**Background**

Welders, fitters and repair mechanics often need a third hand: something that grips two sheets, a pipe or a rounded nut, and keeps gripping after they let go. We want a pair of locking pliers for them, sold through tool shops and carried in a pocket or a van.

**Goals**

- One hand closes and locks the pliers. They then hold with no hand on them, and open by themselves when released.
- Without tools, the user can set them for the size of the work and for how hard they grip.
- They open to at least 38 mm at the tips, to reach over flanges.
- They lock on sheet from 0.5 mm and on round work from 6 mm up to DN 20 steel pipe (26.9 mm outside).
- A squeeze of 250 N gives at least 2 kN on round work.
- One finger of the holding hand releases a 3 kN grip with no more than 60 N.
- They turn bolts up to class 8.8 without dulling.
- They also cut soft steel wire up to 1.5 mm.

**Constraints**

- Strength: 10,000 lockings at 3 kN on round work, with no break and no lasting bend.
- Length with the jaws shut: 210 mm at most. Mass: 360 g at most.
- Environment: weld spatter and heat near the jaws, grinding dust, a damp van, and little care beyond a drop of oil.
- Volume: 200,000 a year.
- Factory cost: 4 euros at most, packed. Processes and suppliers are open.

The designer's answer:

**A grip that outlasts the squeeze**

I start with the force. If the hand pushes 90 mm behind the pivot and the work sits 37.5 mm in front of it, plain pliers turn 250 N into 250 × 90 / 37.5 = 600 N. Reaching 2 kN that way needs a 300 mm handle, and the limit is 210 mm overall. A ratchet would hold those 600 N but add nothing. A screw clamp has the force but needs a second hand. A toggle gives both: its gain climbs steeply as its joints line up, and once past the line it stays shut.

So I draw a four-bar linkage. The moving jaw turns on the fixed handle at P1. The moving handle is pinned to the jaw at P2, 26.7 mm from P1. A link is pinned to that handle at P3, 29.0 mm on, and runs 55.4 mm back to P4 in the fixed handle. When locked, P3 lies 1.05 mm past the line from P2 to P4. That is well beyond the pivots' play, yet little enough for a finger to undo.

I design for 3.4 kN in the middle of the teeth, above the 3 kN asked. The line from P2 to P4 passes 25.4 mm from P1, so the link carries 3.4 × 37.5 / 25.4 = 5.0 kN. A DN 20 pipe at 3 kN sits further out but loads the link no more, at about 4.9 kN. P1 carries 6.7 kN.

For adjustment I could pin the link in a row of holes. That gives coarse steps and no control of force. Instead the link's foot slides in the fixed handle against the tip of an M8 x 1.25 screw. One turn changes the gap at the tips by about 2.4 mm. The foot can go 20 mm out for thick work and 2.5 mm in for a harder grip on thin work. The thread's lead angle is about 3 degrees, so it doesn't creep.

**Jaws that keep hold of a pipe**

On a 26.9 mm pipe the jaws stand 32 degrees apart, and each leans 16 degrees. Straight jaws would rely on friction to stop the pipe shooting out. I curve the coarse teeth 2.3 mm back from the bite, so that the front crests slope back by about 22 degrees and hook round the pipe. There are eight coarse teeth at 2.5 mm pitch and five fine ones at 1.1 mm at the tips, for sheet.

The cutter sits 12 to 22 mm from P1, where the force is greatest. It is a ground edge on the moving jaw, closing on a flat anvil. It touches while the tips are still 0.2 mm apart, so play in the pivot can't hold it open.

The jaws need an 11 mm toothed pad on a body of about 7 mm, and teeth harder than a class 8.8 bolt. Drop forging in 42CrMo4 gives both thicknesses at once, with 5 degrees of draft from a parting in the middle plane. Holes are drilled, teeth broached straight across, and both jaws hardened to 52 HRC. Then the flanks are ground: 7.3 mm for the fixed jaw, 7.2 for the moving one. The fixed jaw thus spaces the cheeks, and the moving jaw runs free between them. A second, local hardening would give the teeth a longer life, but the 4 euros decide against it.

**Two handles from strip**

Forged handles would need a bore and a slot cut for the foot's track. At 200,000 a year, and at this price, pressed 2 mm strip is the better way. The fixed handle is a channel whose cheeks hold the jaw. Further back it closes into a 16 mm tube with a 5 mm slot, and its tail wraps into a sleeve 10.75 mm across, welded along the seam and tapped. A separate nut would be one more piece, held by a weld that carries the whole thrust. Here 9 mm of thread stays engaged through the whole adjustment.

The cheeks' lower edge is in tension when clamped, so it sweeps gently into the tube. Both handles are 16MnCr5, case hardened; the fixed one only as far as the neck, so the sleeve takes no case.

The moving handle is a channel too, as wide as the cheeks at its ears and grip, and drawn in to 4.4 mm inside round the 4 mm link. The link is C45 plate, blanked and hardened to 42 HRC. A flatted peg, coined out of its foot, keeps it behind the slot's edges. It goes in at a small gate, with the link held square to the screw, an angle it never reaches once riveted.

**Letting go again**

The link's lower edge lands on a small channel-shaped lever inside the moving handle. That lever is both the stop and the release. Past centre, 5.0 kN × 1.05 mm = 5.3 N m presses the link onto the lever's cam, 25.5 mm from P3, with about 210 N. The cam works 5.7 mm from the lever's rivet and the finger about 75 mm from it, a leverage of 13 to 1, so the finger needs some 16 N before friction. The tail stands about 18 mm out of the handle, where a finger finds it. The lever is DC01, 1.2 mm thick, because its front folds to an inside radius of only 0.7 mm. A case protects the cam.

An extension spring of 0.8 mm wire, 38 mm free, runs from the moving jaw to a tab lanced from the fixed handle's back. It is 55.4 mm long with the jaws shut and about 45 mm wide open. At 1.15 N/mm it pulls about 20 and 8 N, so it never goes slack. It opens the jaws and keeps the foot on the screw. A second tab keeps the foot from sliding forward out of the tube.

**Rivets, plating and assembly**

The joints are cold-headed rivets of soft 23MnB4. Two 6 mm ones fill their holes and hold the fixed jaw. P1 and P3 have 5.9 mm shanks. P2 has 4.9 mm, because the ear's edge is only 5.2 mm from its centre. The lever's is 2.9 mm. The screw is headed, with rolled thread and knurl. Everything but the spring gets 8 µm of nickel: paint would burn beside a weld, and zinc would fume. The spring is bought in, or coiled on an automatic.

Assembly starts with the fixed handle. The fixed jaw goes in and its two rivets are set, then the moving jaw and P1. The spring is hooked on next, and the link passes in through the gate. The lever is riveted into the moving handle, which then goes over jaw and link and gets P2 and P3. The screw goes in last, and the joints are oiled.

**Where it stands against the brief**

- Locks one-handed, opens by itself, sets without tools: met by the layout.
- Opening: met, about 42.5 mm at the tips against 38 mm.
- Range: met. The tips close to 0.2 mm, the middle coarse crests to 2 × (2.3 + 0.1) = 4.8 mm, which grips 6 mm rod, and a DN 20 pipe needs about 16 of the screw's 20 mm.
- 2 kN from 250 N: to be tested. I estimate 3.2 kN oiled and 2.4 kN dry.
- Release with 60 N: missed when dry. For 3.4 kN I estimate 43 N oiled but 130 N dry, and dry pivots need nearly all of the lever's 34 degrees. The pliers must be oiled, but heat and dust will rob them of that oil, and at 3 kN dry pivots still ask 130 × 3 / 3.4 = 115 N. Before production the sliding surfaces must get a lubricant that lasts, and tests must show that, after heat and grinding dust, unoiled pliers still let go of 3 kN at 60 N or less. The model doesn't have this lasting lubricant yet.
- Class 8.8 bolts: the teeth are much harder; wear is to be tested.
- 1.5 mm wire: to be tested.
- 10,000 lockings at 3 kN: to be tested. With the screw fully out, I estimate 1,035 MPa at the cheeks' lower edge at 3.4 kN, close to what the steel should bear for that life. The P2 rivet sees 133 MPa in shear, but could yield in bending if its heads give no support. Before release I must work out the hardened cheeks' yield and fatigue strength, and the rivet's bending; without a clear margin, the cheeks need more depth or thicker strip, and P2 a stronger rivet.
- Length: met, 184 mm shut against 210 mm, and 204 mm with the screw out 20 mm.
- Mass: met, about 325 g against 360 g.
- Damp, spatter and heat: to be tested, with the teeth's hardness after welding. The spring is bare steel and needs stainless wire or a coating against rust.
- Cost: not costed. Pressed handles, riveted joints and a single hardening of the jaws serve it, but pieces, assembly and packing must be priced against the 4 euros before release.

Three more weak spots stay open. The screw has no retainer and can be wound right out: it needs a stop, unless the buyer, still to be asked, can do without. The holes in the ears and at the rear of the fixed jaw lie only about one diameter from an edge, so their tear-out must be worked out. And the handles' inside corners are bent to one sheet thickness, tight for this steel, so the first pressings must be checked for cracks, and the radii enlarged if any show.

design.py (build123d, millimetres) builds the pieces and their assembly, and ends with product, the parts list, where each made piece names the folder of its shop programs. Its other words: bodies: what moves as one, the first standing still; joins: how the copies of a body hold; joints: a tree, each at 0 in the pose drawn; after: joints that move first; stops: copies that meet at the end of a range; loops: pins that close a linkage; springs: their two ends; order: each copy with the way it comes from, and how far; show: about six seconds of the product at work; stands: false if it is held, hung or bolted down; comes_out: pulls right out; yearly: how many are made in a year; spec: the ratings, loads, sizes and flows of such a product; turn: leaves its place by turning.

FILE: design.py
"""Curved jaw locking pliers: a four-bar toggle of fixed handle, moving jaw, moving handle and link."""
from math import acos, asin, atan2, degrees, radians, tan

from build123d import *


# The linkage, locked with the tips touching. X runs along the screw, and Z = 0 is the middle plane.
# Outlines are lists of corners (x, y, radius).
AXIS = 8  # Y of the screw
P1 = Vector(0, 0)  # moving jaw on fixed handle
P2 = Vector(3, -26.5)  # moving handle on moving jaw
P3 = Vector(29, -13.7)  # link on moving handle, 1 mm past the line from P2 to P4
P4 = Vector(80, AXIS)  # middle of the link's foot
LEVER_PIN = Vector(51, -14.8)
JAW_PINS = [Vector(-10, 10), Vector(12, 7)]
BITE_ANGLE = 10.5  # of the line through P1 on which the jaws meet
OPENING = 47  # swing of the moving jaw, 42.5 mm at the tips
ADJUST = 20  # travel of the link's foot outward, 37.5 mm at the tips when locked
TIGHTEN = 2.5  # and inward, which sets the force on thin work
LIFT = 34  # swing of the release lever

# Rivets: hole, head diameter, head height
RIVET, SMALL_RIVET = (6, 8, 1.6), (3, 5, 1)
EAR_RIVET = (5, *RIVET[1:])  # at P2: the same heads on a thinner shank, which leaves more metal in the narrow ears
HOLE, EAR_HOLE, SMALL_HOLE = RIVET[0], EAR_RIVET[0], SMALL_RIVET[0]
RIVET_PLAY = 0.1  # in the pivots; the fixed jaw's rivets are upset until they fill their holes

# Both jaws, with X along the bite from P1
FIXED_JAW, MOVING_JAW = 7.3, 7.2  # ground thickness; the fixed jaw keeps the cheeks apart, so that the moving jaw runs free
PAD, PAD_END = 11, -22.4  # thickness of the toothed pad, and where it ends
DRAFT, STEP_DRAFT = 5, 15
TIP = -53.5
FINE_COUNT, FINE_PITCH, FINE_DEPTH = 5, 1.1, 0.6
COARSE_START, COARSE_COUNT, COARSE_PITCH, COARSE_DEPTH = -47.5, 8, 2.5, 1.7
ROOT = 0.5  # radius between the coarse teeth and round the web, as sharp corners crack in the quench
GRIP = COARSE_START + COARSE_COUNT * COARSE_PITCH / 2  # middle of the coarse teeth
OVAL = 2.3  # how far the coarse teeth curve away from the bite
TOOTH_GAP = 0.1  # from the bite, so that the cutter meets its anvil first, for all the pivot's play; tightening the screw closes it
THROAT = 1.3  # relief before and behind the cutter
CUTTER_START, CUTTER_END = -22, -12
FORGED_BITE = [(-8, 0.8, 0), (-11, -0.5, 3), (-22, -0.5, 3), (-24, 0.6, 2), (-28, -0.5, 2), (-37.5, 2.6, 22), (-47, -0.5, 4), (TIP, -0.5, 0)]  # with stock for the broach
PAD_OUTLINE = [(-58, -3, 0), (-58, 5.2, 0), (-46, 6.2, 10), (-37, 9.3, 18), (-27, 8.5, 7), (PAD_END, 2, 3), (PAD_END, -3, 0)]

# Fixed jaw
FIXED_JAW_BACK = [(TIP, 4.6, 8), (-40, 16, 45)]
TANG_TOP, TANG_CHAMFER = 16.3, 1.9  # it fills the channel up to its back
TANG_LENGTH = 19.5
TANG = [(-23.3, TANG_TOP, 2), (3, TANG_TOP, 30), (21, 12, 3), (TANG_LENGTH, 2.5, 3), (12.5, -0.7, 6)]  # with X along the screw; it swells round the rear rivet, clear of the spring
TANG_STOP, TANG_ANGLE = 9, -2  # reach from P1 and slope of the land on its underside that stops the open jaw
RECESS, RECESS_CENTRE = 7.4, Vector(0, -1.5)  # for the moving jaw's boss
ANVIL_CHAMFER = 0.8

# Moving jaw
MOVING_JAW_BACK = [(TIP, -4.2, 8), (-44, -14, 30), (-14, -24.6, 20), (-2.5, -33.5, 5.3), (4, -29.5, 5.3), (3.2, -19.5, 4), (5.5, -14.5, 5), (3.6, -9, 2)]
BOSS, BOSS_FILLET, HEEL = 5.5, 1.5, 9.5  # radius round P1, its blend, and reach of the heel that meets the tang
WEB, EYE, EYE_HOLE = 2.4, Vector(1.7, -13.5), 2.5  # for the spring
WEB_OUTLINE = [(8, -7.5, 0), (3.5, -8.6, 0), (-4.6, -14, 1), (8, -24, 0)]
POCKET_WIDTH, POCKET_ANGLE, POCKET_LAND = 5.8, 20, 0.9  # forged relief of the cutter
EDGE_ANGLE, EDGE_LAND = 35, 0.3  # ground on each side of it

# Fixed handle. Rows are (x, bottom before trimming, top, width, corner radius).
SHEET = 2
CHEEKS = FIXED_JAW + 0.05 + 2 * SHEET  # as the rivets draw them onto the tang
CHANNEL = [(-26, -14, 18.5, CHEEKS, 4), (-11, -14, 18.8, CHEEKS, 4), (4, -14, 18.6, CHEEKS, 4), (19, -13, 17.3, CHEEKS, 4),
           (34, -11, 16, 11.6, 4.6), (49, -9, 15.8, 12.2, 5.6), (64, -7, 16, 13, 6.4)]
CHEEK_OUTLINE = [(-21, 22, 0), (-21, 9, 24), (-13.5, -5.4, 14), (-2, -8.6, 20), (32, 0.2, 80), (65.5, 2.7, 15)]  # the clamp puts this edge in tension, so it sweeps gently into the tube
TUBE, TUBE_START = 16, 70
NECK_START, NECK_END, NECK_RADIUS, TAIL_END = 102, 107, 10, 116
SLOT, SLOT_END = 5, 102.5  # between the turned-in edges
SLOT_ANGLE = degrees(asin(SLOT / (TUBE - 2 * SHEET)))  # these stand square to the sheet
BEAD, BEAD_HEIGHT = 2.4, 0.3  # the weld along the sleeve's seam
TAB_LENGTH, TAB_ANGLE = 9, 40  # of the two tabs that are lanced from the back
HOOK_ROOT, HOOK_WIDTH = Vector(48, 15.8), 2.2  # takes the spring
STOP_ROOT, STOP_WIDTH = Vector(65.4, 15.8), 3.5  # keeps the link's foot in the tube
GATE, GATE_PLAY = 88, 0.4  # X of the notch inside the slot's edge by which the link's peg goes in, and its room there

# Adjusting screw: M8 x 1.25 to ISO 261, 6g in 6H when plated
THREAD, PITCH, SCREW_LENGTH, SCREW_EDGE = 8, 1.25, 39, 0.8
SLEEVE = THREAD - PITCH + 2 * SHEET  # the handle's tail, wrapped shut to the thread's core
KNOB, KNOB_LENGTH = 14, 6.5
KNURL_COUNT, KNURL_ROWS, KNURL_DEPTH = 30, 6, 0.4

# Toggle link, with X from P3 to P4
LINK, LINK_LENGTH = 4, (P4 - P3).length
LINK_HOLE = HOLE + 0.1  # with room for the quench
FOOT = 5.6  # radius of both ends; the foot bears on the screw's tip and on the back of the tube
LINK_TAPER = 3  # of its upper edge, which passes under the stop tab
PEG, PEG_HEIGHT = 5, 1.8  # coined out of the foot to keep it behind the slot
PEG_WIDTH = 3  # over its flat, a bayonet: it passes the gate only with the link square to the screw, and the riveted link stays under 55 degrees

# Moving handle: as wide as the cheeks at its ears and its grip, and drawn in to the link between them
WAIST = LINK + 0.4 + 2 * SHEET
HANDLE_RADIUS, HANDLE_END = 4, Vector(112.5, -27.5)
HANDLE_BACK = [(-8, -47, 0), (15, -28.8, 20), (50, -22.1, 60), (120, -28.9, 0)]
HANDLE_OUTLINE = [(10, -28.5, 2.5), (-1.5, -35, 5.4), (-4.3, -23.7, 5.4), (29, -7.1, 14), (48, -9.9, 60), (68, -15.4, 90), (109, -21.9, 7), (116, -28.5, 0), (116, -36, 0), (13.5, -36, 0)]
EAR_STEP, EAR_STEP_ANGLE = Vector(11.5, -16), -65  # the line at which the ears are set out
HANDLE_PLAN = [(-40, CHEEKS, 0), (-3.5, CHEEKS, 4.5), (0, WAIST, 0.5), (43, WAIST, 60), (68, CHEEKS, 60), (110, CHEEKS, 0)]  # (distance from that line, width, radius)

# Release lever: a round-bottomed channel, folded to the link's width in front. Rows are (x, bottom, width).
LEVER_SHEET, LEVER_WIDTH, LEVER_END = 1.2, 7, Vector(130.5, -29.5)
LEVER = [(43, -16.9, LINK), (56, -20, LINK), (69, -21, LINK), (82, -22.4, 5.2), (95, -23.9, 6.6),
         (108, -25.5, LEVER_WIDTH), (121, -27.7, LEVER_WIDTH), (134, -30.6, LEVER_WIDTH)]  # the tail rests on the handle's floor, and the nose meets it when lifted
CAM = [(43.5, -14.6, 1), (54, -8.9, 70), (65, -5.2, 0.8)]  # crowned: the link lands on it close behind the pin, and rolls out to its peak as the lever is lifted
LEVER_OUTLINE = [(43.5, -34, 0), *CAM, (73, -11, 24), (108, -18.8, 120), (127.5, -23.7, 5), (132, -29.5, 0), (132, -34, 0)]

WIRE, COIL, COILS, SPRING_FREE = 0.8, 5.4, 37, 38


def turned(point, angle):
    return Vector(point).rotate(Axis.Z, angle)


def heading(way):
    return degrees(atan2(way.Y, way.X))


def along_screw(x):
    return Location((x, AXIS, 0), (0, 90, 0))


SCREW_TIP = P4.X + FOOT
EYE_PLACE = turned(EYE, BITE_ANGLE)
SPRING_END = HOOK_ROOT + turned((TAB_LENGTH - 1.5, WIRE), -TAB_ANGLE)
SPRING_WAY = (SPRING_END - EYE_PLACE).normalized()
SPRING_START = EYE_PLACE + SPRING_WAY * WIRE / 2
SPRING_FITTED = round((SPRING_END - SPRING_START).length, 1)


def outline(corners, side=1):
    """A face with rounded corners; side -1 mirrors it about X."""
    with BuildSketch() as sketch:
        with BuildLine():
            FilletPolyline([(x, side * y) for x, y, _ in corners], radius=[r for *_, r in corners], close=True)
        make_face()
    return sketch.face()


def corner(reach, angle, radius):
    point = turned((reach, 0), angle)
    return point.X, point.Y, radius


def drafted(shape, z, height, angle):
    """A prism that stands on z and narrows upward by that angle."""
    with BuildPart() as prism:
        extrude(Pos(Z=z) * shape, height, dir=(0, 0, 1))
        draft(prism.faces() - prism.faces().filter_by(Axis.Z), Plane.XY.offset(z), angle)
    return prism.part


def half_jaw(shape, side, thickness, stock):
    """The upper half of the fixed (side 1) or the moving jaw (side -1), drafted from the parting plane, with its raised pad and grinding stock behind it."""
    with BuildPart() as half:
        add(drafted(shape, 0, PAD / 2, DRAFT))
        with BuildPart(mode=Mode.SUBTRACT):
            with Locations((0, 0, thickness / 2)):
                Box(-3 * TIP, -2 * TIP, PAD / 4, align=(Align.CENTER, Align.CENTER, Align.MIN))
            add(drafted(outline(PAD_OUTLINE, side), thickness / 2, PAD / 4, STEP_DRAFT), mode=Mode.SUBTRACT)
            if stock:
                add(drafted(outline([(PAD_END + 1.2, TIP, 0), (-TIP, TIP, 0), (-TIP, -TIP, 0), (PAD_END + 1.2, -TIP, 0)]), thickness / 2, stock, STEP_DRAFT), mode=Mode.SUBTRACT)
    return half.part


def bevel(land, angle, width, side, start=CUTTER_START, end=CUTTER_END):
    """The wedge that is taken from the upper half of a jaw along an edge on X."""
    slope = [(-1, land / 2), (0, land / 2), (width, land / 2 + width * tan(radians(angle))), (width + 1, PAD / 2), (-1, PAD / 2)]
    with BuildPart() as wedge:
        with BuildSketch(Plane.YZ):
            Polygon(*[(side * y, z) for y, z in slope], align=None)
        extrude(amount=TIP, both=True)
        add(drafted(outline([(start, -PAD, 0), (end, -PAD, 0), (end, PAD, 0), (start, PAD, 0)]), 0, PAD, -DRAFT), mode=Mode.INTERSECT)
    return wedge.part


def bite(side, seat=0):
    """What the broach takes from a jaw: fine teeth, coarse teeth on a curve, and the seat of the cutter."""
    fine = [(COARSE_START - (FINE_COUNT - k / 2) * FINE_PITCH, FINE_DEPTH * (k % 2), 0) for k in range(2 * FINE_COUNT)]
    coarse = [(COARSE_START + k / 2 * COARSE_PITCH, OVAL * (1 - (k / COARSE_COUNT - 1) ** 2) + COARSE_DEPTH * (k % 2), ROOT * (k % 2)) for k in range(2 * COARSE_COUNT)]
    last = COARSE_START + COARSE_COUNT * COARSE_PITCH
    teeth = [(x, y + TOOTH_GAP, r) for x, y, r in [(TIP - 1, 0, 0), *fine, *coarse, (last, THROAT / 2, 0)]]
    cutter = [(last + 1, THROAT), (CUTTER_START - 1, THROAT), (CUTTER_START, seat), (CUTTER_END, seat), (CUTTER_END + 1, THROAT), (CUTTER_END + 4, THROAT)]
    return outline([*teeth, *[(x, y, 0) for x, y in [*cutter, (CUTTER_END + 4, -5), (TIP - 1, -5)]]], side)


def fixed_jaw_forging(stock=0):
    tang = [(*list(turned((x, y), -BITE_ANGLE))[:2], r) for x, y, r in TANG]
    chamfer_edge = bevel(FIXED_JAW - 2 * TANG_CHAMFER, 45, TANG_CHAMFER + 1, -1, TANG[0][0] + 1, TANG_LENGTH)
    with BuildSketch() as shape:
        add(outline([*FORGED_BITE, *FIXED_JAW_BACK, *tang, corner(TANG_STOP, TANG_ANGLE, 1.5), (0, 0, 0)]))
        with Locations(RECESS_CENTRE):
            Circle(RECESS, mode=Mode.SUBTRACT)
    with BuildPart() as forging:
        add(half_jaw(shape.face(), 1, FIXED_JAW, stock))
        add(bevel(FIXED_JAW - 2 * ANVIL_CHAMFER, 45, 1, 1), mode=Mode.SUBTRACT)
        add(Rot(Z=-BITE_ANGLE) * Pos(Y=TANG_TOP) * chamfer_edge, mode=Mode.SUBTRACT)
        mirror(about=Plane.XY)
    return forging.part


def make_fixed_jaw():
    with BuildPart() as jaw:
        add(fixed_jaw_forging())
        extrude(bite(1), PAD, both=True, mode=Mode.SUBTRACT)
        with Locations([turned(pin, -BITE_ANGLE) for pin in JAW_PINS]):
            Hole(HOLE / 2)
    return jaw.part


def moving_jaw_forging(stock=0):
    recess = drafted(outline(WEB_OUTLINE), WEB / 2, MOVING_JAW / 2, -STEP_DRAFT)
    with BuildSketch() as shape:
        add(outline([*[(x, -y, r) for x, y, r in FORGED_BITE], *MOVING_JAW_BACK, corner(HEEL, TANG_ANGLE - OPENING, 1), (0, 0, 0)]))
        Circle(BOSS)
        fillet(shape.vertices().sort_by_distance((-BOSS, 0, 0))[0], BOSS_FILLET)
    with BuildPart() as forging:
        add(half_jaw(shape.face(), -1, MOVING_JAW, stock))
        add(recess.fillet(ROOT, recess.edges().group_by(Axis.Z)[0]), mode=Mode.SUBTRACT)
        add(bevel(POCKET_LAND, POCKET_ANGLE, POCKET_WIDTH, -1), mode=Mode.SUBTRACT)
        mirror(about=Plane.XY)
    return forging.part


def make_moving_jaw():
    edge = bevel(EDGE_LAND, EDGE_ANGLE, POCKET_WIDTH / 2, -1)
    edges = [edge, edge.mirror(Plane.XY)]
    with BuildPart() as jaw:
        add(moving_jaw_forging())
        extrude(bite(-1), PAD, both=True, mode=Mode.SUBTRACT)
        add(edges, mode=Mode.SUBTRACT)
        with Locations(P1):
            Hole(HOLE / 2)
        with Locations(turned(P2, -BITE_ANGLE)):
            Hole(EAR_HOLE / 2)
        with Locations(EYE):
            Hole(EYE_HOLE / 2)
    return jaw.part


def channel_section(row, wall):
    x, bottom, top, width, radius = row
    with BuildSketch(Plane.YZ.offset(x)) as sketch:
        with Locations(((top + bottom) / 2, 0)):
            RectangleRounded(top - bottom - 2 * wall, width - 2 * wall, radius - wall)
    return sketch.sketch


def fixed_handle_body(wall):
    """The outside of the fixed handle (wall 0), or the room in it: a channel that flares into a tube and necks down to the sleeve."""
    tube, sleeve, shift = TUBE / 2 - wall, SLEEVE / 2 - wall, wall / 4
    tail = [(TUBE_START, 0, 0), (TAIL_END + wall, 0, 0), (TAIL_END + wall, sleeve, 0.5), (NECK_END - shift, sleeve, 1 + wall), (NECK_START - shift, tube, NECK_RADIUS - wall), (TUBE_START, tube, 0)]
    with BuildPart() as body:
        loft([channel_section(row, wall) for row in CHANNEL])
        with BuildSketch(Plane.YZ.offset(TUBE_START), mode=Mode.PRIVATE) as mouth:
            with Locations((AXIS, 0)):
                Circle(tube)
        loft([channel_section(CHANNEL[-1], wall), mouth.sketch], ruled=True)
        revolve(Pos(Y=AXIS) * outline(tail), Axis((0, AXIS, 0), (1, 0, 0)))
    return body.part


def link_slot():
    width = AXIS * tan(radians(SLOT_ANGLE))
    with BuildSketch() as shape:
        with Locations((SLOT_END, 0)):
            RectangleRounded(SLOT_END - STOP_ROOT.X, width, width / 2 - 0.1, align=(Align.MAX, Align.CENTER))
    with BuildPart() as slot:
        add(Plane.XZ.offset(-AXIS / 2) * drafted(shape.face(), 0, AXIS, -SLOT_ANGLE))
        with BuildSketch(Plane.XZ.offset(-AXIS / 2)):
            with Locations((GATE, -SLOT / 2)):
                RectangleRounded(PEG_WIDTH + GATE_PLAY, LINK + PEG_HEIGHT + GATE_PLAY, ROOT, align=(Align.CENTER, Align.MIN))
        extrude(amount=AXIS)
    return slot.part


def make_fixed_handle():
    body, room, slot = fixed_handle_body(0), fixed_handle_body(SHEET), link_slot()
    with BuildPart() as handle:
        add(body)
        with Locations(along_screw(NECK_END - 1) * Pos(Y=(BEAD - SLEEVE) / 2 - BEAD_HEIGHT)):
            Cylinder(BEAD / 2, TAIL_END - NECK_END, align=(Align.CENTER, Align.CENTER, Align.MIN))
        add([room, slot], mode=Mode.SUBTRACT)
        trim = outline([*CHEEK_OUTLINE, (TUBE_START + 1, -1, 0), (TAIL_END + 1, -1, 0), (TAIL_END + 1, CHEEK_OUTLINE[0][1], 0)])
        extrude(trim, TUBE, both=True, mode=Mode.INTERSECT)
        for root, width in ((HOOK_ROOT, HOOK_WIDTH), (STOP_ROOT, STOP_WIDTH)):  # each tab and its window
            with Locations(root):
                Box(TAB_LENGTH, 3 * SHEET, width + 0.2, align=(Align.MIN, Align.CENTER, Align.CENTER), mode=Mode.SUBTRACT)
                Box(TAB_LENGTH, SHEET, width, rotation=(0, 0, -TAB_ANGLE), align=(Align.MIN, Align.MAX, Align.CENTER))
        with Locations(along_screw(TAIL_END)):
            Hole(THREAD / 2, TAIL_END - NECK_START)
        with Locations(P1, *JAW_PINS):
            Hole(HOLE / 2)
    return handle.part


def seen_along(point, angle):
    """The plan of a channel, seen along a line through that point."""
    return Plane(point, x_dir=turned((0, 1), angle), z_dir=turned((1, 0), angle))


def round_tail(end, width, angle=-90):
    """What is left of a channel when its end is trimmed round, seen from the back."""
    with BuildPart() as keep:
        with BuildSketch(seen_along(end, angle)):
            RectangleRounded(1.5 * end.X, width + 0.4, 0.4 * width, align=(Align.MAX, Align.CENTER))
        extrude(amount=end.X, both=True)
    return keep.part


def moving_handle_body(wall):
    """The outside of the moving handle (wall 0), or the room in it: its side view, cut to its plan along the line of the ears' step."""
    side = outline([*HANDLE_BACK, (HANDLE_BACK[-1][0], 3 * AXIS, 0), (HANDLE_BACK[0][0], 3 * AXIS, 0)])
    plan = outline([(x, way * width / 2, r) for way in (1, -1) for x, width, r in HANDLE_PLAN[::way]])
    with BuildPart() as body:
        for shape, plane, mode in ((side, Plane.XY, Mode.ADD), (plan, seen_along(EAR_STEP, EAR_STEP_ANGLE), Mode.INTERSECT)):
            with BuildSketch(plane):
                add(shape)
                if wall:
                    offset(amount=-wall)
            extrude(amount=HANDLE_END.X, both=True, mode=mode)
        back = body.faces().filter_by(lambda face: face.normal_at().Y < -0.7)
        fillet(back.edges().filter_by(lambda edge: edge.bounding_box().size.X > 0.01), HANDLE_RADIUS - wall)
    return body.part


def make_moving_handle():
    with BuildPart() as handle:
        add(moving_handle_body(0))
        add(moving_handle_body(SHEET), mode=Mode.SUBTRACT)
        extrude(outline(HANDLE_OUTLINE), CHEEKS, both=True, mode=Mode.INTERSECT)
        add(round_tail(HANDLE_END, CHEEKS, EAR_STEP_ANGLE), mode=Mode.INTERSECT)
        with Locations(P2):
            Hole(EAR_HOLE / 2)
        with Locations(P3):
            Hole(HOLE / 2)
        with Locations(LEVER_PIN):
            Hole(SMALL_HOLE / 2)
    return handle.part


def lever_body(wall):
    """The outside of the release lever (wall 0), or the room in it."""
    with BuildPart() as body:
        loft([channel_section((x, bottom, AXIS, width, width / 2 - 0.1), wall) for x, bottom, width in LEVER])
    return body.part


def make_release_lever():
    with BuildPart() as lever:
        add(lever_body(0))
        add(lever_body(LEVER_SHEET), mode=Mode.SUBTRACT)
        extrude(outline(LEVER_OUTLINE), LEVER_WIDTH, both=True, mode=Mode.INTERSECT)
        add(round_tail(LEVER_END, LEVER_WIDTH), mode=Mode.INTERSECT)
        with Locations(LEVER_PIN):
            Hole(SMALL_HOLE / 2)
    return lever.part


def link_outline():
    with BuildSketch() as shape:
        add(outline([(0, FOOT, 0), (0, -FOOT, 0), (LINK_LENGTH, -FOOT, 0), (LINK_LENGTH, FOOT - LINK_TAPER, 0)]))
        with Locations((0, 0), (LINK_LENGTH, 0)):
            Circle(FOOT)
        fillet(shape.vertices().sort_by_distance((LINK_LENGTH - FOOT, FOOT - LINK_TAPER, 0))[0], LINK / 2)
    return shape.face()


def make_toggle_link():
    with BuildPart() as link:
        extrude(link_outline(), LINK / 2, both=True)
        Hole(LINK_HOLE / 2)
        with Locations((LINK_LENGTH, 0, LINK / 2)):
            Cylinder(PEG / 2, 2 * PEG_HEIGHT)
        with Locations((LINK_LENGTH, 0, -LINK / 2)):
            Cylinder(PEG / 2, 2 * PEG_HEIGHT, mode=Mode.SUBTRACT)
        with Locations((LINK_LENGTH, PEG_WIDTH - PEG / 2, LINK / 2)):
            Box(PEG, PEG, PEG, align=(Align.CENTER, Align.MIN, Align.MIN), mode=Mode.SUBTRACT)
    return link.part


def make_screw():
    band = KNOB_LENGTH - 2 * SCREW_EDGE
    with BuildPart() as screw:
        for row in range(KNURL_ROWS + 1):  # the diamond knurl
            with BuildSketch(Plane.XY.offset(SCREW_EDGE + band * row / KNURL_ROWS)):
                Polygon(*[turned((KNOB / 2 - KNURL_DEPTH * ((k + row) % 2), 0), k * 180 / KNURL_COUNT) for k in range(2 * KNURL_COUNT)], align=None)
        loft(ruled=True)
        Cylinder(KNOB / 2 - KNURL_DEPTH - 0.05, KNOB_LENGTH, align=(Align.CENTER, Align.CENTER, Align.MIN))
        chamfer(screw.edges().group_by(Axis.Z)[0] + screw.edges().group_by(Axis.Z)[-1], SCREW_EDGE - KNURL_DEPTH)
        Cylinder(THREAD / 2, SCREW_LENGTH, align=(Align.CENTER, Align.CENTER, Align.MAX))
        chamfer(screw.edges().sort_by(Axis.Z)[0], SCREW_EDGE)
    return screw.part

def rivet(hole, head, height, grip, play=RIVET_PLAY):
    """As set, with a low dome on each side."""
    shank = (hole - play) / 2
    with BuildPart() as part:
        with BuildSketch(Plane.XZ):
            with BuildLine():
                Polyline((0, grip / 2 + height), (0, 0), (shank, 0), (shank, grip / 2), (head / 2, grip / 2))
                EllipticalCenterArc((0, grip / 2), head / 2, height, start_angle=0, arc_size=90)
            make_face()
            mirror(about=Plane.XZ)
        revolve()
    return part.part

def make_jaw_rivet():
    return rivet(*RIVET, CHEEKS, play=0)


def make_pivot_rivet():
    return rivet(*RIVET, CHEEKS)


def make_ear_rivet():
    return rivet(*EAR_RIVET, CHEEKS)


def make_toggle_rivet():
    return rivet(*RIVET, WAIST)


def make_lever_rivet():
    return rivet(*SMALL_RIVET, WAIST)


def make_spring():
    with BuildPart() as spring:
        with BuildSketch():
            Circle(COIL / 2)
            Circle(COIL / 2 - WIRE, mode=Mode.SUBTRACT)
        extrude(amount=SPRING_FITTED)
    return spring.part


MID = TUBE / 2  # height of the middle plane over the floor

if __name__ == "__main__":
    lying = Location((0, 0, MID))
    assembly = Compound(children=[
        lying * make_fixed_handle(),  # Fixed handle-1
        lying * Rot(Z=BITE_ANGLE) * make_fixed_jaw(),  # Fixed jaw-1
        lying * Rot(Z=BITE_ANGLE) * make_moving_jaw(),  # Moving jaw-1
        lying * make_moving_handle(),  # Moving handle-1
        lying * make_release_lever(),  # Release lever-1
        lying * Location(P3, heading(P4 - P3)) * make_toggle_link(),  # Toggle link-1
        lying * along_screw(SCREW_TIP + SCREW_LENGTH) * make_screw(),  # Screw-1
        lying * Location(Plane(SPRING_START, x_dir=(0, 0, 1), z_dir=SPRING_WAY)) * make_spring(),  # Spring-1
        *[lying * Pos(pin) * make_jaw_rivet() for pin in JAW_PINS],  # Jaw rivet
        lying * Pos(P1) * make_pivot_rivet(),  # Pivot rivet-1
        lying * Pos(P2) * make_ear_rivet(),  # Ear rivet-1
        lying * Pos(P3) * make_toggle_rivet(),  # Toggle rivet-1
        lying * Pos(LEVER_PIN) * make_lever_rivet(),  # Lever rivet-1
    ])


def at(point):
    return [point.X, point.Y, MID]


def plated(folder, material, **words):
    return {"folder": folder, "material": material, "finish": "nickel", **words}


def hinge(name, on, moves, point, **words):
    return {"name": name, "type": "hinge", "on": on, "moves": moves, "at": at(point), "axis": [0, 0, 1], **words}


def toggle_at(jaw, setting):
    """The toggle's angle with the jaw swung open by so many degrees and the screw backed out by setting."""
    front, span = (P3 - P2).length, (P4 + Vector(setting, 0) - turned(P2, jaw)).length
    knee = degrees(acos((span**2 - front**2 - LINK_LENGTH**2) / (2 * front * LINK_LENGTH)))
    return round(heading(P4 - P3) - heading(P3 - P2) - knee, 1)


def backed_out(setting):
    """The spring keeps the link's foot on the screw's tip, so that both move alike."""
    return {"adjust": 360 * setting / PITCH, "foot.slide": setting}


# Angles of the toggle
WIDE_OPEN = toggle_at(OPENING, 0)  # the jaw's heel meets the tang; 5 degrees on, the foot meets the stop tab
AJAR = toggle_at(0, -TIGHTEN)  # the jaws touch with the screw right in
RELEASED = -14.5  # the lever is lifted: dead centre lies at -3.2, and friction holds to -6.5 with oiled pins, to -13.2 with dry ones
SQUEEZE, CLAMP = 250, 3400

product = {
    "name": "Curved jaw locking pliers, 185 mm",
    "yearly": 200000,
    "pieces": {
        "Fixed handle": plated("fixed_handle", "case-hardening steel 16MnCr5", set=True, threads=[{"male": False, "d": THREAD, "pitch": PITCH, "from": [NECK_END, AXIS, 0], "to": [TAIL_END, AXIS, 0]}]),
        "Fixed jaw": plated("fixed_jaw", "alloy steel 42CrMo4"),
        "Moving jaw": plated("moving_jaw", "alloy steel 42CrMo4"),
        "Moving handle": plated("moving_handle", "case-hardening steel 16MnCr5"),
        "Release lever": plated("release_lever", "steel DC01"),
        "Toggle link": plated("toggle_link", "steel C45"),
        "Screw": plated("screw", "bolt steel 23MnB4", threads=[{"male": True, "d": THREAD, "pitch": PITCH, "from": [0, 0, -SCREW_LENGTH], "to": [0, 0, -1.5 * PITCH]}]),
        "Spring": {"folder": "spring", "material": "spring steel", "finish": "spring steel"},
        "Jaw rivet": plated("jaw_rivet", "bolt steel 23MnB4", set=True),
        "Pivot rivet": plated("pivot_rivet", "bolt steel 23MnB4", set=True),
        "Ear rivet": plated("ear_rivet", "bolt steel 23MnB4", set=True),
        "Toggle rivet": plated("toggle_rivet", "bolt steel 23MnB4", set=True),
        "Lever rivet": plated("lever_rivet", "bolt steel 23MnB4", set=True),
    },
    "bodies": {
        "frame": ["Fixed handle-1", "Fixed jaw-1", "Jaw rivet-1", "Jaw rivet-2", "Pivot rivet-1"],
        "jaw": ["Moving jaw-1"],
        "handle": ["Moving handle-1", "Ear rivet-1", "Toggle rivet-1", "Lever rivet-1"],
        "link": ["Toggle link-1"],
        "lever": ["Release lever-1"],
        "screw": ["Screw-1"],
    },
    "joins": [
        *[[name, "Fixed handle-1", "stake"] for name in ("Jaw rivet-1", "Jaw rivet-2", "Pivot rivet-1")],
        *[[name, "Moving handle-1", "stake"] for name in ("Ear rivet-1", "Toggle rivet-1", "Lever rivet-1")],
    ],
    "joints": [
        {"name": "adjust", "type": "screw", "on": "frame", "moves": "screw", "at": at(Vector(TAIL_END, AXIS)), "axis": [1, 0, 0], "pitch": PITCH,
         "range": [-360 * TIGHTEN / PITCH, 360 * (TAIL_END + 1 - SCREW_TIP) / PITCH], "comes_out": True, "after": {"foot.slide": -TIGHTEN, "toggle": AJAR}},
        {"name": "foot", "type": "turn-slide", "on": "frame", "moves": "link", "at": at(P4), "axis": [1, 0, 0], "about": [0, 0, 1],
         "range": [-TIGHTEN, ADJUST], "after": {"adjust": 360 * ADJUST / PITCH, "toggle": AJAR}},
        hinge("toggle", "link", "handle", P3, range=[WIDE_OPEN, 0], after={"foot.slide": 0}),
        hinge("jaw", "frame", "jaw", P1),
        hinge("release", "handle", "lever", LEVER_PIN, range=[0, LIFT], after={"toggle": RELEASED, "foot.slide": 0}, holds_by="hand"),
    ],
    "loops": [{"between": ["jaw", "handle"], "at": at(P2), "axis": [0, 0, 1]}],
    "stops": [
        {"joint": "foot.slide", "at": -TIGHTEN, "between": ["Toggle link-1", "Fixed handle-1"]},  # the stop tab, which also ends the swing of the open handle
        {"joint": "foot.slide", "at": ADJUST, "between": ["Toggle link-1", "Fixed handle-1"]},  # the neck
        {"joint": "toggle", "at": 0, "between": ["Toggle link-1", "Release lever-1"]},
        {"joint": "toggle", "at": WIDE_OPEN, "between": ["Moving jaw-1", "Fixed jaw-1"]},
        {"joint": "release", "at": 0, "between": ["Release lever-1", "Moving handle-1"]},
        {"joint": "release", "at": LIFT, "between": ["Release lever-1", "Moving handle-1"]},
    ],
    "springs": [{"copy": "Spring-1", "from": ["jaw", at(SPRING_START)], "to": ["frame", at(SPRING_END)]}],
    "order": [
        {"put": ["Fixed handle-1"]},
        {"put": ["Fixed jaw-1"], "from": [0, -1, 0], "travel": 40},
        {"put": ["Jaw rivet-1", "Jaw rivet-2"], "from": [0, 0, 1], "travel": 20},
        {"put": ["Moving jaw-1"], "from": [0, -1, 0], "travel": 30},
        {"put": ["Pivot rivet-1"], "from": [0, 0, 1], "travel": 20},
        {"put": ["Spring-1"], "from": [0.6, -1, 0], "travel": 30},  # hooked on the tab, and stretched into the jaw's eye with a rod
        {"put": ["Toggle link-1"], "turn": {"at": at(P4), "axis": [0, 0, 1], "angle": 90 - heading(P4 - P3)},  # up through the gate, slid forward and turned
         "path": [[GATE - P4.X - (PEG - PEG_WIDTH) / 2, 0, 0], [0, -1, (LINK + GATE_PLAY - SLOT) / 2], [0, -30, 0]]},
        {"group": "grip", "steps": [
            {"put": ["Moving handle-1"]},
            {"put": ["Release lever-1"], "from": [0, 1, 0], "travel": 25},
            {"put": ["Lever rivet-1"], "from": [0, 0, 1], "travel": 20},
        ]},
        {"put": ["@grip"], "from": [0, -1, 0], "travel": 40},
        {"put": ["Ear rivet-1", "Toggle rivet-1"], "from": [0, 0, 1], "travel": 20},
        {"put": ["Screw-1"], "from": [1, 0, 0], "travel": 35},  # last, the thread, the foot and the pivots are oiled
    ],
    "show": [
        {"move": {"release": LIFT, "toggle": RELEASED, **backed_out(0)}, "seconds": 0.7},  # the lever breaks the lock
        {"move": {"release": 0, "toggle": WIDE_OPEN, **backed_out(0)}, "seconds": 1},  # the spring opens the jaws
        {"move": {"toggle": WIDE_OPEN / 2, **backed_out(6)}, "seconds": 1.3},  # the screw is set for thicker work
        {"move": {"toggle": 0, **backed_out(6)}, "seconds": 1},  # a squeeze locks them
        {"move": {"toggle": 0, **backed_out(0)}, "seconds": 2},  # the screw draws them shut
    ],
    "stands": False,
    "spec": {
        "size": [185, None, None],
        "grams": 325,
        "work": [{"drive": "toggle", "by": "hand", "out": "jaw", "travel": OPENING}],
        "loads": [
            {"on": "Moving handle-1", "newtons": SQUEEZE, "way": [0, 1, 0], "at": at(Vector(90, -26))},
            *[{"on": jaw, "newtons": CLAMP, "way": list(turned((0, side), BITE_ANGLE)), "at": at(turned((GRIP, side * OVAL), BITE_ANGLE))}
              for jaw, side in (("Fixed jaw-1", 1), ("Moving jaw-1", -1))],
        ],
    },
}
